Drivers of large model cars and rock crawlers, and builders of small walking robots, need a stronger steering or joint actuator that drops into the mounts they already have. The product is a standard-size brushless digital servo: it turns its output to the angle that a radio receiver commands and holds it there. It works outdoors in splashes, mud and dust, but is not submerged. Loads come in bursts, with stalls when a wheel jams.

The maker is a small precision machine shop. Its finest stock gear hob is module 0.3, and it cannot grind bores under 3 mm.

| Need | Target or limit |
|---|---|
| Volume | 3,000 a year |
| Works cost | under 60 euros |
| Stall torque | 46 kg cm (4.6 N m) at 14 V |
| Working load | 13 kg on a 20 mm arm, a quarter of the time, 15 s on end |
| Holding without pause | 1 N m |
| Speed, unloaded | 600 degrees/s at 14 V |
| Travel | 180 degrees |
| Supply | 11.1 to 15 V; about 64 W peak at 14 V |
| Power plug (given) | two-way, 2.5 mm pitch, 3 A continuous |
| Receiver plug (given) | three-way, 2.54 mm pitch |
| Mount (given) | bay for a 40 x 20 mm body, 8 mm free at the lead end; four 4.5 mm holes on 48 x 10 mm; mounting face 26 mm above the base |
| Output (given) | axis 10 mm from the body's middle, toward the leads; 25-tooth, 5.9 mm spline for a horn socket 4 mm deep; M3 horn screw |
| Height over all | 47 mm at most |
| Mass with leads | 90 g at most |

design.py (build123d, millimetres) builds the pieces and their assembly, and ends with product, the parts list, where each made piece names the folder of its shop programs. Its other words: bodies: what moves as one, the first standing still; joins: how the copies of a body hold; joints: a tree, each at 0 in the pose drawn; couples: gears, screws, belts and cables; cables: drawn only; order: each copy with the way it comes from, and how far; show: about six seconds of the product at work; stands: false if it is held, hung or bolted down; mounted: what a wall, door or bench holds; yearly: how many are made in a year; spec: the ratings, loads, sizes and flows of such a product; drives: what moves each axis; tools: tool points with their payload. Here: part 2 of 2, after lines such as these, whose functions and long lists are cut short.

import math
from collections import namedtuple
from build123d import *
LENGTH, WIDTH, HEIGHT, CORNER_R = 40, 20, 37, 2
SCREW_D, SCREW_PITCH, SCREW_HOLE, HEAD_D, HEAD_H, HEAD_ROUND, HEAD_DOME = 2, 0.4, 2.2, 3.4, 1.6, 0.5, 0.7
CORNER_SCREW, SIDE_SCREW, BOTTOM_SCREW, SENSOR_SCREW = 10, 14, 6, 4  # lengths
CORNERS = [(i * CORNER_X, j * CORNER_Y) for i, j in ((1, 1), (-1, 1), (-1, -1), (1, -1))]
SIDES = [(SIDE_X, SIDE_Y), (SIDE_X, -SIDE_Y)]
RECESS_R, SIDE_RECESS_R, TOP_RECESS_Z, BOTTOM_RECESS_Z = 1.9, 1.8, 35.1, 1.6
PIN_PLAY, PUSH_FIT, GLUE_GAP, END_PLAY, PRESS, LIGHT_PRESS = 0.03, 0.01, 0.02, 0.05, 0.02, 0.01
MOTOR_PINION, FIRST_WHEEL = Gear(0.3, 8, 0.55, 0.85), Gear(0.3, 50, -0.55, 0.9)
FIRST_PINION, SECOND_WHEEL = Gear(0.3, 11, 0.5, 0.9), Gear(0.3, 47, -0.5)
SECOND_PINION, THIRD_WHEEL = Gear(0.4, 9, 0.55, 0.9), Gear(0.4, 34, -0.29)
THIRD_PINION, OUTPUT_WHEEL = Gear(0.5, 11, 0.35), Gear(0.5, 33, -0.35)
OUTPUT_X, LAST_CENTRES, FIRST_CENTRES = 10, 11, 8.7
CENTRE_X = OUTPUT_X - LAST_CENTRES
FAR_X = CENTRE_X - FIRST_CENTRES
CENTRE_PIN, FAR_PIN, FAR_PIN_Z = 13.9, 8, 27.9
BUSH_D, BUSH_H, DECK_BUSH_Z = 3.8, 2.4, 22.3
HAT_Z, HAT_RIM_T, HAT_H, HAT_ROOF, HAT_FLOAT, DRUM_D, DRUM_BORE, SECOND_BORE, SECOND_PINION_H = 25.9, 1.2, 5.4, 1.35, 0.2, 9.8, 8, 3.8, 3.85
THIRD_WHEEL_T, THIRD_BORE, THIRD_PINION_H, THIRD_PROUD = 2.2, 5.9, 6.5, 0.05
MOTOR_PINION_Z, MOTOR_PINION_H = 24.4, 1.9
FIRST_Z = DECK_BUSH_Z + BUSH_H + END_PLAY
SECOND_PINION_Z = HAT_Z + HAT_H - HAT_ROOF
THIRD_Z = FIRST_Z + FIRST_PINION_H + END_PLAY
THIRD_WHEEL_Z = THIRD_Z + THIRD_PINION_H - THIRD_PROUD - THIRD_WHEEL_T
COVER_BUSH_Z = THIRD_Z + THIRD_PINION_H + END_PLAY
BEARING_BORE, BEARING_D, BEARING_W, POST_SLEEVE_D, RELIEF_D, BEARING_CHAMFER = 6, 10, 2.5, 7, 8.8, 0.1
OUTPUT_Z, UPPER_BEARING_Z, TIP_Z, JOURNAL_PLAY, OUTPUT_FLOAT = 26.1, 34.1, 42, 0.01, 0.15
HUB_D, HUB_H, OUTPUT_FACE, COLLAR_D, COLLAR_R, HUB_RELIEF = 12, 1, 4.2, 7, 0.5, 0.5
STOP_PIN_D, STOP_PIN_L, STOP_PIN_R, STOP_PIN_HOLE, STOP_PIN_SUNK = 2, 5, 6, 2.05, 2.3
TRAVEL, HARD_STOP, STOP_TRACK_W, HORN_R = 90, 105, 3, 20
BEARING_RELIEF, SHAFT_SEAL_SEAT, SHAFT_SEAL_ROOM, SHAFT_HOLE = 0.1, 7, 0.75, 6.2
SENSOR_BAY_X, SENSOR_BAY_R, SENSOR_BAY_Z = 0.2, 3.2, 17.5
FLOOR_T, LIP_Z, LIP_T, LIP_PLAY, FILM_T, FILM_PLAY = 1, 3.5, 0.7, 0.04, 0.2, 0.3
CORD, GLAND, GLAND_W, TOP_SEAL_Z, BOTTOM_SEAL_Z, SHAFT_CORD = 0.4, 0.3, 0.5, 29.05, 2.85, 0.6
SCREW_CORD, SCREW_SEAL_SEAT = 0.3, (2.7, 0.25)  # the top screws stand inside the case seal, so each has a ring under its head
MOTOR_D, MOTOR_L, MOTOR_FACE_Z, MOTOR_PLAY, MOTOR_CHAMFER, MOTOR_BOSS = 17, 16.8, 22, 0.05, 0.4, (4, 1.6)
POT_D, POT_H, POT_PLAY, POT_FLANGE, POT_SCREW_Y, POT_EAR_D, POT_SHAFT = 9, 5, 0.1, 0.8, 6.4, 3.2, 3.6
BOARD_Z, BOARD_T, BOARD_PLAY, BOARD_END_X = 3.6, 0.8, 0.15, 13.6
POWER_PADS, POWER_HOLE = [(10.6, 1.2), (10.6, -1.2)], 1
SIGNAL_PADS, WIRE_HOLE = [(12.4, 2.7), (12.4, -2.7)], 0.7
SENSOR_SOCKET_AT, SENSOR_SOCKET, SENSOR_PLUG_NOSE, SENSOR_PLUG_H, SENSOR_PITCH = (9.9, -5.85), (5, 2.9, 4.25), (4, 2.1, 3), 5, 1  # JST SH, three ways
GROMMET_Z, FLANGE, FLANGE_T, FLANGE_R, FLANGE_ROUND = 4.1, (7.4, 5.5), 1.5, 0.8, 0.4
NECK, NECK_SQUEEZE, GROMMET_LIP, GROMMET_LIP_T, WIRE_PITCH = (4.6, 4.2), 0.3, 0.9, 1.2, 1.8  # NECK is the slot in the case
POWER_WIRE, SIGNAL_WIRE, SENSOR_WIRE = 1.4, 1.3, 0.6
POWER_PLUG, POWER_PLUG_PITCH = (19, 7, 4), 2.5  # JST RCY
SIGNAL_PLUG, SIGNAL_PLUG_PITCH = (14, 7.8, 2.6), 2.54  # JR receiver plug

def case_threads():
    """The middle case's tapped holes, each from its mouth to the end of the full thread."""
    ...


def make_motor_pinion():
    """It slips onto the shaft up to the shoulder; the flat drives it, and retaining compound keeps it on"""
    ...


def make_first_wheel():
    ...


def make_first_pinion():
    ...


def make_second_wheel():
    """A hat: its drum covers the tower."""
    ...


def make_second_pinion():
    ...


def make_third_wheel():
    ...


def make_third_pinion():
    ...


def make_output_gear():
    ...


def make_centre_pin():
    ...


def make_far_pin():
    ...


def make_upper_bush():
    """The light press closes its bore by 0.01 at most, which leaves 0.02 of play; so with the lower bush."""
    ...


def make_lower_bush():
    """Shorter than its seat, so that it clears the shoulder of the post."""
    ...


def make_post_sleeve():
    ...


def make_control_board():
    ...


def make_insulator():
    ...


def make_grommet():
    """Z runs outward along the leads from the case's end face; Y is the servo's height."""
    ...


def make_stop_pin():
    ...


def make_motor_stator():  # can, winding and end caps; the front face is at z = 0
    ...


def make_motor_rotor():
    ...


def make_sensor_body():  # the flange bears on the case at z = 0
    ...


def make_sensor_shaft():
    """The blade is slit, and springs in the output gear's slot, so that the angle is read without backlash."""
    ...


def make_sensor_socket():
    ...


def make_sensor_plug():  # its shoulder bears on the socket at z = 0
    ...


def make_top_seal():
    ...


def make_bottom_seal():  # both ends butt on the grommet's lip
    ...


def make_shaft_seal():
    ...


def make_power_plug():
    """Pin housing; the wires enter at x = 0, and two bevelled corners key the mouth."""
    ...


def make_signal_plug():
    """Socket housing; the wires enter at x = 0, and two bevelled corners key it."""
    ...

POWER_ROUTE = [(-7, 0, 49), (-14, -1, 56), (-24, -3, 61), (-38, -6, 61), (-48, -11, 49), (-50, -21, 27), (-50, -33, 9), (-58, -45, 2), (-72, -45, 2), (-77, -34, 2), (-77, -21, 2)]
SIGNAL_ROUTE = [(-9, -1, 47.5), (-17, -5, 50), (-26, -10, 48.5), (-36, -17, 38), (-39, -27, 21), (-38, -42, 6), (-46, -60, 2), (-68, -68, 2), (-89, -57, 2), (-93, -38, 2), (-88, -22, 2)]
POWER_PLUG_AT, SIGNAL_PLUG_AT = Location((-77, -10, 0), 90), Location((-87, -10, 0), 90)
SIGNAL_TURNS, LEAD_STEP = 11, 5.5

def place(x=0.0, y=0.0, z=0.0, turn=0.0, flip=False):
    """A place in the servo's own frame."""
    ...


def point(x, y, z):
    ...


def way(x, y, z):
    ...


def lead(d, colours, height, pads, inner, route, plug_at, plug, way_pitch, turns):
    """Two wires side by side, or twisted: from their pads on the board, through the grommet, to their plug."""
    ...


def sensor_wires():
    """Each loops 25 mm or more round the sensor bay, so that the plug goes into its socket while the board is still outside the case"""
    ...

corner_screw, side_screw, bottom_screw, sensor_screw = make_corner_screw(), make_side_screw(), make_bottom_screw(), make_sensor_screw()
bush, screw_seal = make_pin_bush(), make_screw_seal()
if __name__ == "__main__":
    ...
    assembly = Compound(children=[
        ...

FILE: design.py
        place(OUTPUT_X, 0, OUTPUT_Z) * make_output_gear(),  # Output gear-1
        place(OUTPUT_X + STOP_PIN_R, 0, OUTPUT_Z + HUB_H + OUTPUT_FACE - STOP_PIN_SUNK) * make_stop_pin(),  # Stop pin-1
        place(OUTPUT_X, 0, UPPER_BEARING_Z) * make_upper_bush(),  # Upper bush-1
        place(OUTPUT_X, 0, OUTPUT_Z + END_PLAY) * make_lower_bush(),  # Lower bush-1
        place(OUTPUT_X, 0, OUTPUT_Z) * make_post_sleeve(),  # Post sleeve-1
        place(CENTRE_X, 0, THIRD_WHEEL_Z + THIRD_WHEEL_T, 180 / THIRD_WHEEL.teeth, flip=True) * make_third_wheel(),  # Third wheel-1
        place(CENTRE_X, 0, THIRD_Z) * make_third_pinion(),  # Third pinion-1
        place(FAR_X, 0, HAT_Z) * make_second_wheel(),  # Second wheel-1
        place(FAR_X, 0, SECOND_PINION_Z) * make_second_pinion(),  # Second pinion-1
        place(CENTRE_X, 0, FIRST_Z, 180 / FIRST_WHEEL.teeth) * make_first_wheel(),  # First wheel-1
        place(CENTRE_X, 0, FIRST_Z) * make_first_pinion(),  # First pinion-1
        place(FAR_X, 0, MOTOR_PINION_Z) * make_motor_pinion(),  # Motor pinion-1
        place(CENTRE_X, 0, DECK_BUSH_Z) * make_centre_pin(),  # Centre pin-1
        place(FAR_X, 0, FAR_PIN_Z) * make_far_pin(),  # Far pin-1
        *[place(CENTRE_X, 0, z) * bush for z in (DECK_BUSH_Z, COVER_BUSH_Z)],  # Pin bush
        place(FAR_X, 0, MOTOR_FACE_Z) * make_motor_stator(),  # Motor stator-1
        place(FAR_X, 0, MOTOR_FACE_Z) * make_motor_rotor(),  # Motor rotor-1
        place(OUTPUT_X, 0, SENSOR_BAY_Z) * make_sensor_body(),  # Sensor body-1
        place(OUTPUT_X, 0, SENSOR_BAY_Z) * make_sensor_shaft(),  # Sensor shaft-1
        *[place(OUTPUT_X, y, SENSOR_BAY_Z - POT_FLANGE, flip=True) * sensor_screw for y in (POT_SCREW_Y, -POT_SCREW_Y)],  # Sensor screw
        place(0, 0, BOARD_Z) * make_control_board(),  # Control board-1
        place(*SENSOR_SOCKET_AT, BOARD_Z + BOARD_T) * make_sensor_socket(),  # Sensor socket-1
        place(*SENSOR_SOCKET_AT, BOARD_Z + BOARD_T + SENSOR_SOCKET[2]) * make_sensor_plug(),  # Sensor plug-1
        place(0, 0, FLOOR_T) * make_insulator(),  # Insulator-1
        place(LENGTH / 2, 0, GROMMET_Z) * Plane.YZ.location * make_grommet(),  # Grommet-1
        place(0, 0, TOP_SEAL_Z) * make_top_seal(),  # Top seal-1
        place(0, 0, BOTTOM_SEAL_Z) * make_bottom_seal(),  # Bottom seal-1
        place(OUTPUT_X, 0, UPPER_BEARING_Z + BEARING_W + SHAFT_SEAL_ROOM - SHAFT_CORD / 2) * make_shaft_seal(),  # Shaft seal-1
        *[place(x, y, TOP_RECESS_Z - SCREW_SEAL_SEAT[1] / 2) * screw_seal for x, y in CORNERS + SIDES],  # Screw seal
        *[place(x, y, TOP_RECESS_Z) * corner_screw for x, y in CORNERS],  # Corner screw
        *[place(x, y, TOP_RECESS_Z) * side_screw for x, y in SIDES],  # Side screw
        *[place(x, y, BOTTOM_RECESS_Z, flip=True) * bottom_screw for x, y in CORNERS],  # Bottom screw
        POWER_PLUG_AT * make_power_plug(),  # Power plug-1
        SIGNAL_PLUG_AT * make_signal_plug(),  # Signal plug-1
    ])


def copies(name, count):
    return [f"{name}-{k}" for k in range(1, count + 1)]


def made(folder, material, finish, **more):
    return {"folder": folder, "material": material, "finish": finish, **more}


def small_head_screw(length):
    thread = {"male": True, "d": SCREW_D, "pitch": SCREW_PITCH, "from": [0, 0, 0], "to": [0, 0, -length]}
    return {"bought": f"socket cap screw M2 x {length}, small head {HEAD_D}, class 12.9, with thread-locking patch", "material": "steel", "finish": "blackened steel", "threads": [thread]}


def hinge(name, x, z, **more):
    return {"name": name, "type": "hinge", "on": "case", "moves": name, "at": point(x, 0, z), "axis": way(0, 0, 1), **more}


def mesh(follows, drive, pinion, wheel, between):
    return {"follows": follows, "drive": drive, "ratio": -wheel.teeth / pinion.teeth, "between": between}


def from_top(*names, travel=20):
    return {"put": list(names), "from": way(0, 0, 1), "travel": travel}


def from_base(*names, travel=35):
    return {"put": list(names), "from": way(0, 0, -1), "travel": travel}


ALUMINIUM, ANODISED, GEAR_STEEL = "aluminium 6061-T6", "#3a3c42 anodised aluminium", "case-hardening steel 16MnCr5"
MOTOR = "brushless servo motor 17 x 17, 14 V, 2350 rpm/V, 2.45 ohm, 5.7 A at stall, Hall sensors, flatted shaft, locating lug"
SENSOR = "servo potentiometer 5k, 220 degrees, slit blade shaft"

product = {
    "name": "Brushless digital servo, 12 V, 46 kg cm",
    "yearly": 3000,
    "pieces": {
        "Middle case": made("middle_case", ALUMINIUM, ANODISED, threads=case_threads()),
        "Top cover": made("top_cover", ALUMINIUM, ANODISED),
        "Bottom cover": made("bottom_cover", ALUMINIUM, ANODISED),
        "Output gear": made("output_gear", GEAR_STEEL, "steel"),
        "Third wheel": made("third_wheel", GEAR_STEEL, "steel"),
        "Third pinion": made("third_pinion", GEAR_STEEL, "steel"),
        "Second wheel": made("second_wheel", GEAR_STEEL, "steel"),
        "Second pinion": made("second_pinion", GEAR_STEEL, "steel"),
        "First wheel": made("first_wheel", GEAR_STEEL, "steel"),
        "First pinion": made("first_pinion", GEAR_STEEL, "steel"),
        "Motor pinion": made("motor_pinion", GEAR_STEEL, "steel"),
        "Centre pin": made("centre_pin", "bearing steel 100Cr6", "steel"),
        "Far pin": made("far_pin", "bearing steel 100Cr6", "steel"),
        "Pin bush": made("pin_bush", "phosphor bronze", "bronze"),
        "Upper bush": made("upper_bush", "phosphor bronze", "bronze"),
        "Lower bush": made("lower_bush", "phosphor bronze", "bronze"),
        "Post sleeve": made("post_sleeve", "bearing steel 100Cr6", "steel"),
        "Control board": made("control_board", "FR4", "green"),
        "Insulator": made("insulator", "PET", "white plastic"),
        "Grommet": made("grommet", "rubber NBR", "black rubber"),
        "Motor stator": {"bought": MOTOR, "material": "steel", "finish": "steel", "grams": 16.5},
        "Motor rotor": {"bought": MOTOR, "material": "steel", "finish": "steel", "grams": 3.5},
        "Sensor body": {"bought": SENSOR, "material": "PBT-GF30", "finish": "black plastic", "grams": 0.8},
        "Sensor shaft": {"bought": SENSOR, "material": "brass C360", "finish": "nickel", "grams": 1},
        "Sensor socket": {"bought": "JST SH BM03B-SRSS-TB three-way socket, top entry", "material": "PA6", "finish": "white plastic", "grams": 0.08},
        "Sensor plug": {"bought": "JST SH SHR-03V-S-B three-way plug, crimped", "material": "PBT-GF30", "finish": "white plastic", "grams": 0.05},
        "Stop pin": {"bought": f"hardened dowel pin ISO 8734 {STOP_PIN_D} x {STOP_PIN_L}", "material": "bearing steel 100Cr6", "finish": "steel"},
        "Corner screw": small_head_screw(CORNER_SCREW),
        "Side screw": small_head_screw(SIDE_SCREW),
        "Bottom screw": small_head_screw(BOTTOM_SCREW),
        "Sensor screw": small_head_screw(SENSOR_SCREW),
        "Top seal": {"bought": "O-ring 34 x 0.4, NBR 70", "material": "rubber NBR", "finish": "black rubber"},
        "Bottom seal": {"bought": "round sealing cord 0.4 x 90, NBR 70", "material": "rubber NBR", "finish": "black rubber"},
        "Shaft seal": {"bought": "O-ring 5.9 x 0.6, NBR 70", "material": "rubber NBR", "finish": "black rubber"},
        "Screw seal": {"bought": "O-ring 2 x 0.3, NBR 70", "material": "rubber NBR", "finish": "black rubber"},
        "Power plug": {"bought": "JST RCY two-way power plug, crimped", "material": "PA6", "finish": "red plastic", "grams": 0.6},
        "Signal plug": {"bought": "JR three-way receiver plug 2.54, crimped", "material": "PA6", "finish": "black plastic", "grams": 0.4},
    },
    "bodies": {
        "case": ["Middle case-1"],
        "output": ["Output gear-1", "Stop pin-1", "Lower bush-1", "Sensor shaft-1"],
        "gear 3": ["Third pinion-1", "Third wheel-1"],
        "gear 2": ["Second pinion-1", "Second wheel-1"],
        "gear 1": ["First pinion-1", "First wheel-1"],
        "rotor": ["Motor rotor-1", "Motor pinion-1"],
    },
    "joins": [
        ["Third pinion-1", "Third wheel-1", "press"], ["Second pinion-1", "Second wheel-1", "press"], ["First pinion-1", "First wheel-1", "press"],
        # These two holes are hardened and too small to grind, so they are slip fits with retaining compound
        ["Motor pinion-1", "Motor rotor-1", "glue"], ["Stop pin-1", "Output gear-1", "glue"],
        ["Lower bush-1", "Output gear-1", "press"], ["Upper bush-1", "Top cover-1", "press"], ["Post sleeve-1", "Middle case-1", "glue"],
        ["Pin bush-1", "Middle case-1", "press"], ["Pin bush-2", "Top cover-1", "press"], ["Far pin-1", "Middle case-1", "press"],
        ["Motor stator-1", "Middle case-1", "glue"], ["Control board-1", "Motor stator-1", "solder"], ["Insulator-1", "Bottom cover-1", "glue"],
        ["Sensor socket-1", "Control board-1", "solder"], ["Sensor plug-1", "Sensor socket-1", "press"], ["Bottom seal-1", "Bottom cover-1", "glue"],
    ],
    "joints": [
        # The range is the controller's; turned by hand, the stop pin meets the ends of its track at HARD_STOP.
        hinge("output", OUTPUT_X, UPPER_BEARING_Z, range=[-TRAVEL, TRAVEL]),
        hinge("gear 3", CENTRE_X, THIRD_WHEEL_Z), hinge("gear 2", FAR_X, SECOND_PINION_Z), hinge("gear 1", CENTRE_X, FIRST_Z), hinge("rotor", FAR_X, MOTOR_FACE_Z),
    ],
    "couples": [
        mesh("gear 3", "output", THIRD_PINION, OUTPUT_WHEEL, ["Third pinion-1", "Output gear-1"]),
        mesh("gear 2", "gear 3", SECOND_PINION, THIRD_WHEEL, ["Second pinion-1", "Third wheel-1"]),
        mesh("gear 1", "gear 2", FIRST_PINION, SECOND_WHEEL, ["First pinion-1", "Second wheel-1"]),
        mesh("rotor", "gear 1", MOTOR_PINION, FIRST_WHEEL, ["Motor pinion-1", "First wheel-1"]),
    ],
    # The output makes 500 degrees a second at 11.1 V, and over 600 at 14 V. U1 holds the stalled motor to 5 A and 20.3 mN m: at 75% through the train, 4.6 N m at the output gear, the peak below, of which the bushes take about 0.26.
    "drives": [{"joint": "output", "by": ["Motor stator-1", "Motor rotor-1"], "rated": 2.55, "peak": 4.6, "speed": 600, "brake": False}],
    "tools": [{"on": "Output gear-1", "at": point(OUTPUT_X + HORN_R, 0, TIP_Z), "payload_kg": 13}],
    # VBAT: 11.1 to 15 V, 4.6 A at stall, from the battery by the red and black lead to J1 and through the 5 A fuse F1; it feeds three
    # half bridges, Q1 to Q6, their gate drivers U3 to U5, and the regulator U2. The bridges return through the 7 milliohm shunt R11.
    # +3V3: U2, 20 mA, for the controller U1 at 10 MHz, the Hall sensors (3 V types), the potentiometer and the thermistor.
    # Motor: its three phase pins stand in J4 (the half bridges), its five Hall pins in J5 (inputs of U1).
    # Potentiometer: three wires and a plug to the socket J3 (an analogue input of U1). Command: the orange and brown lead to J2 (a timer input of U1), pulses of 2.7 to 5 V.
    # U1 reads the current on the shunt, and the motor's heat on the thermistor under its end cap. It allows 4.6 A from the supply and 5 A in the winding
    # for 2 s, then 2.9 A, which is inside the 3 A that the power lead and its plug bear without end, and less as the end cap passes 80 C.
    # There is no brake or stop button: the keyed plug sets the polarity, and unplugging it cuts the drive.
    # U1's program (position loop, commutation and these limits) is loaded through a pad under the board, and is left out
    "cables": [
        *lead(POWER_WIRE, ("black plastic", "#d8203c plastic"), GROMMET_Z + WIRE_PITCH / 2, POWER_PADS, (13.4, 1, 5.7), POWER_ROUTE, POWER_PLUG_AT, POWER_PLUG, POWER_PLUG_PITCH, 0),
        *lead(SIGNAL_WIRE, ("#7a4030 plastic", "#f08428 plastic"), GROMMET_Z - WIRE_PITCH / 2, SIGNAL_PADS, (14.4, 2, 2.7), SIGNAL_ROUTE, SIGNAL_PLUG_AT, SIGNAL_PLUG, 2 * SIGNAL_PLUG_PITCH, SIGNAL_TURNS),
        *sensor_wires(),
    ],
    "order": [
        {"put": ["Middle case-1"]},
        from_top("Pin bush-1", "Far pin-1"),
        {"group": "motor", "steps": [{"put": ["Motor stator-1", "Motor rotor-1"]}, from_top("Motor pinion-1")]},
        from_base("@motor"),
        from_base("Sensor body-1", "Sensor shaft-1"),
        from_base(*copies("Sensor screw", 2)),
        # The leads are threaded through the grommet and soldered to the board first, and both go in together
        {"group": "board", "steps": [{"put": ["Control board-1"]}, from_top("Sensor socket-1"), from_top("Sensor plug-1")]},
        from_base("@board"),
        from_base("Grommet-1"),
        {"group": "base", "steps": [{"put": ["Bottom cover-1"]}, from_top("Insulator-1", "Bottom seal-1")]},
        from_base("@base"),
        from_base(*copies("Bottom screw", 4)),
        {"group": "first gear", "steps": [{"put": ["First wheel-1"]}, from_top("First pinion-1")]},
        {"put": ["@first gear"], "path": [way(0, 0, 1.5), way(0.35, 0, 0), way(0, 0, 15)]},
        from_top("Post sleeve-1"),  # it overhangs the first wheel, so it follows it
        from_top("Centre pin-1"),
        {"group": "second gear", "steps": [{"put": ["Second wheel-1"]}, from_top("Second pinion-1")]},
        from_top("@second gear"),
        {"group": "output gear", "steps": [{"put": ["Output gear-1"]}, from_top("Stop pin-1"), from_base("Lower bush-1")]},
        from_top("@output gear"),
        {"group": "third gear", "steps": [{"put": ["Third wheel-1"]}, from_base("Third pinion-1")]},
        from_top("@third gear"),
        {"group": "cover", "steps": [{"put": ["Top cover-1"]}, from_base("Shaft seal-1", "Pin bush-2"), from_base("Upper bush-1"), from_base("Top seal-1")]},
        from_top("@cover"),
        from_top(*copies("Screw seal", 6)),
        from_top(*copies("Corner screw", 4), *copies("Side screw", 2)),
        {"put": ["Power plug-1", "Signal plug-1"], "from": [0, 0, 1], "travel": 10},
    ],
    "show": [
        {"move": {"output": TRAVEL}, "seconds": 1.2}, {"move": {"output": -TRAVEL}, "seconds": 2},
        {"move": {"output": 30}, "seconds": 1.2}, {"move": {"output": -30}, "seconds": 0.8}, {"move": {"output": 0}, "seconds": 0.8},
    ],
    "stands": False,
    "mounted": ["Middle case-1"],
    # 64 W is the draw at stall, which U1 allows for 2 s; it keeps the mean loss to the 5 W that the case sheds.
    "spec": {"grams": 81, "volts": 14, "watts": 64, "loads": [{"joint": "output", "newton_metres": 4.6}]},
}
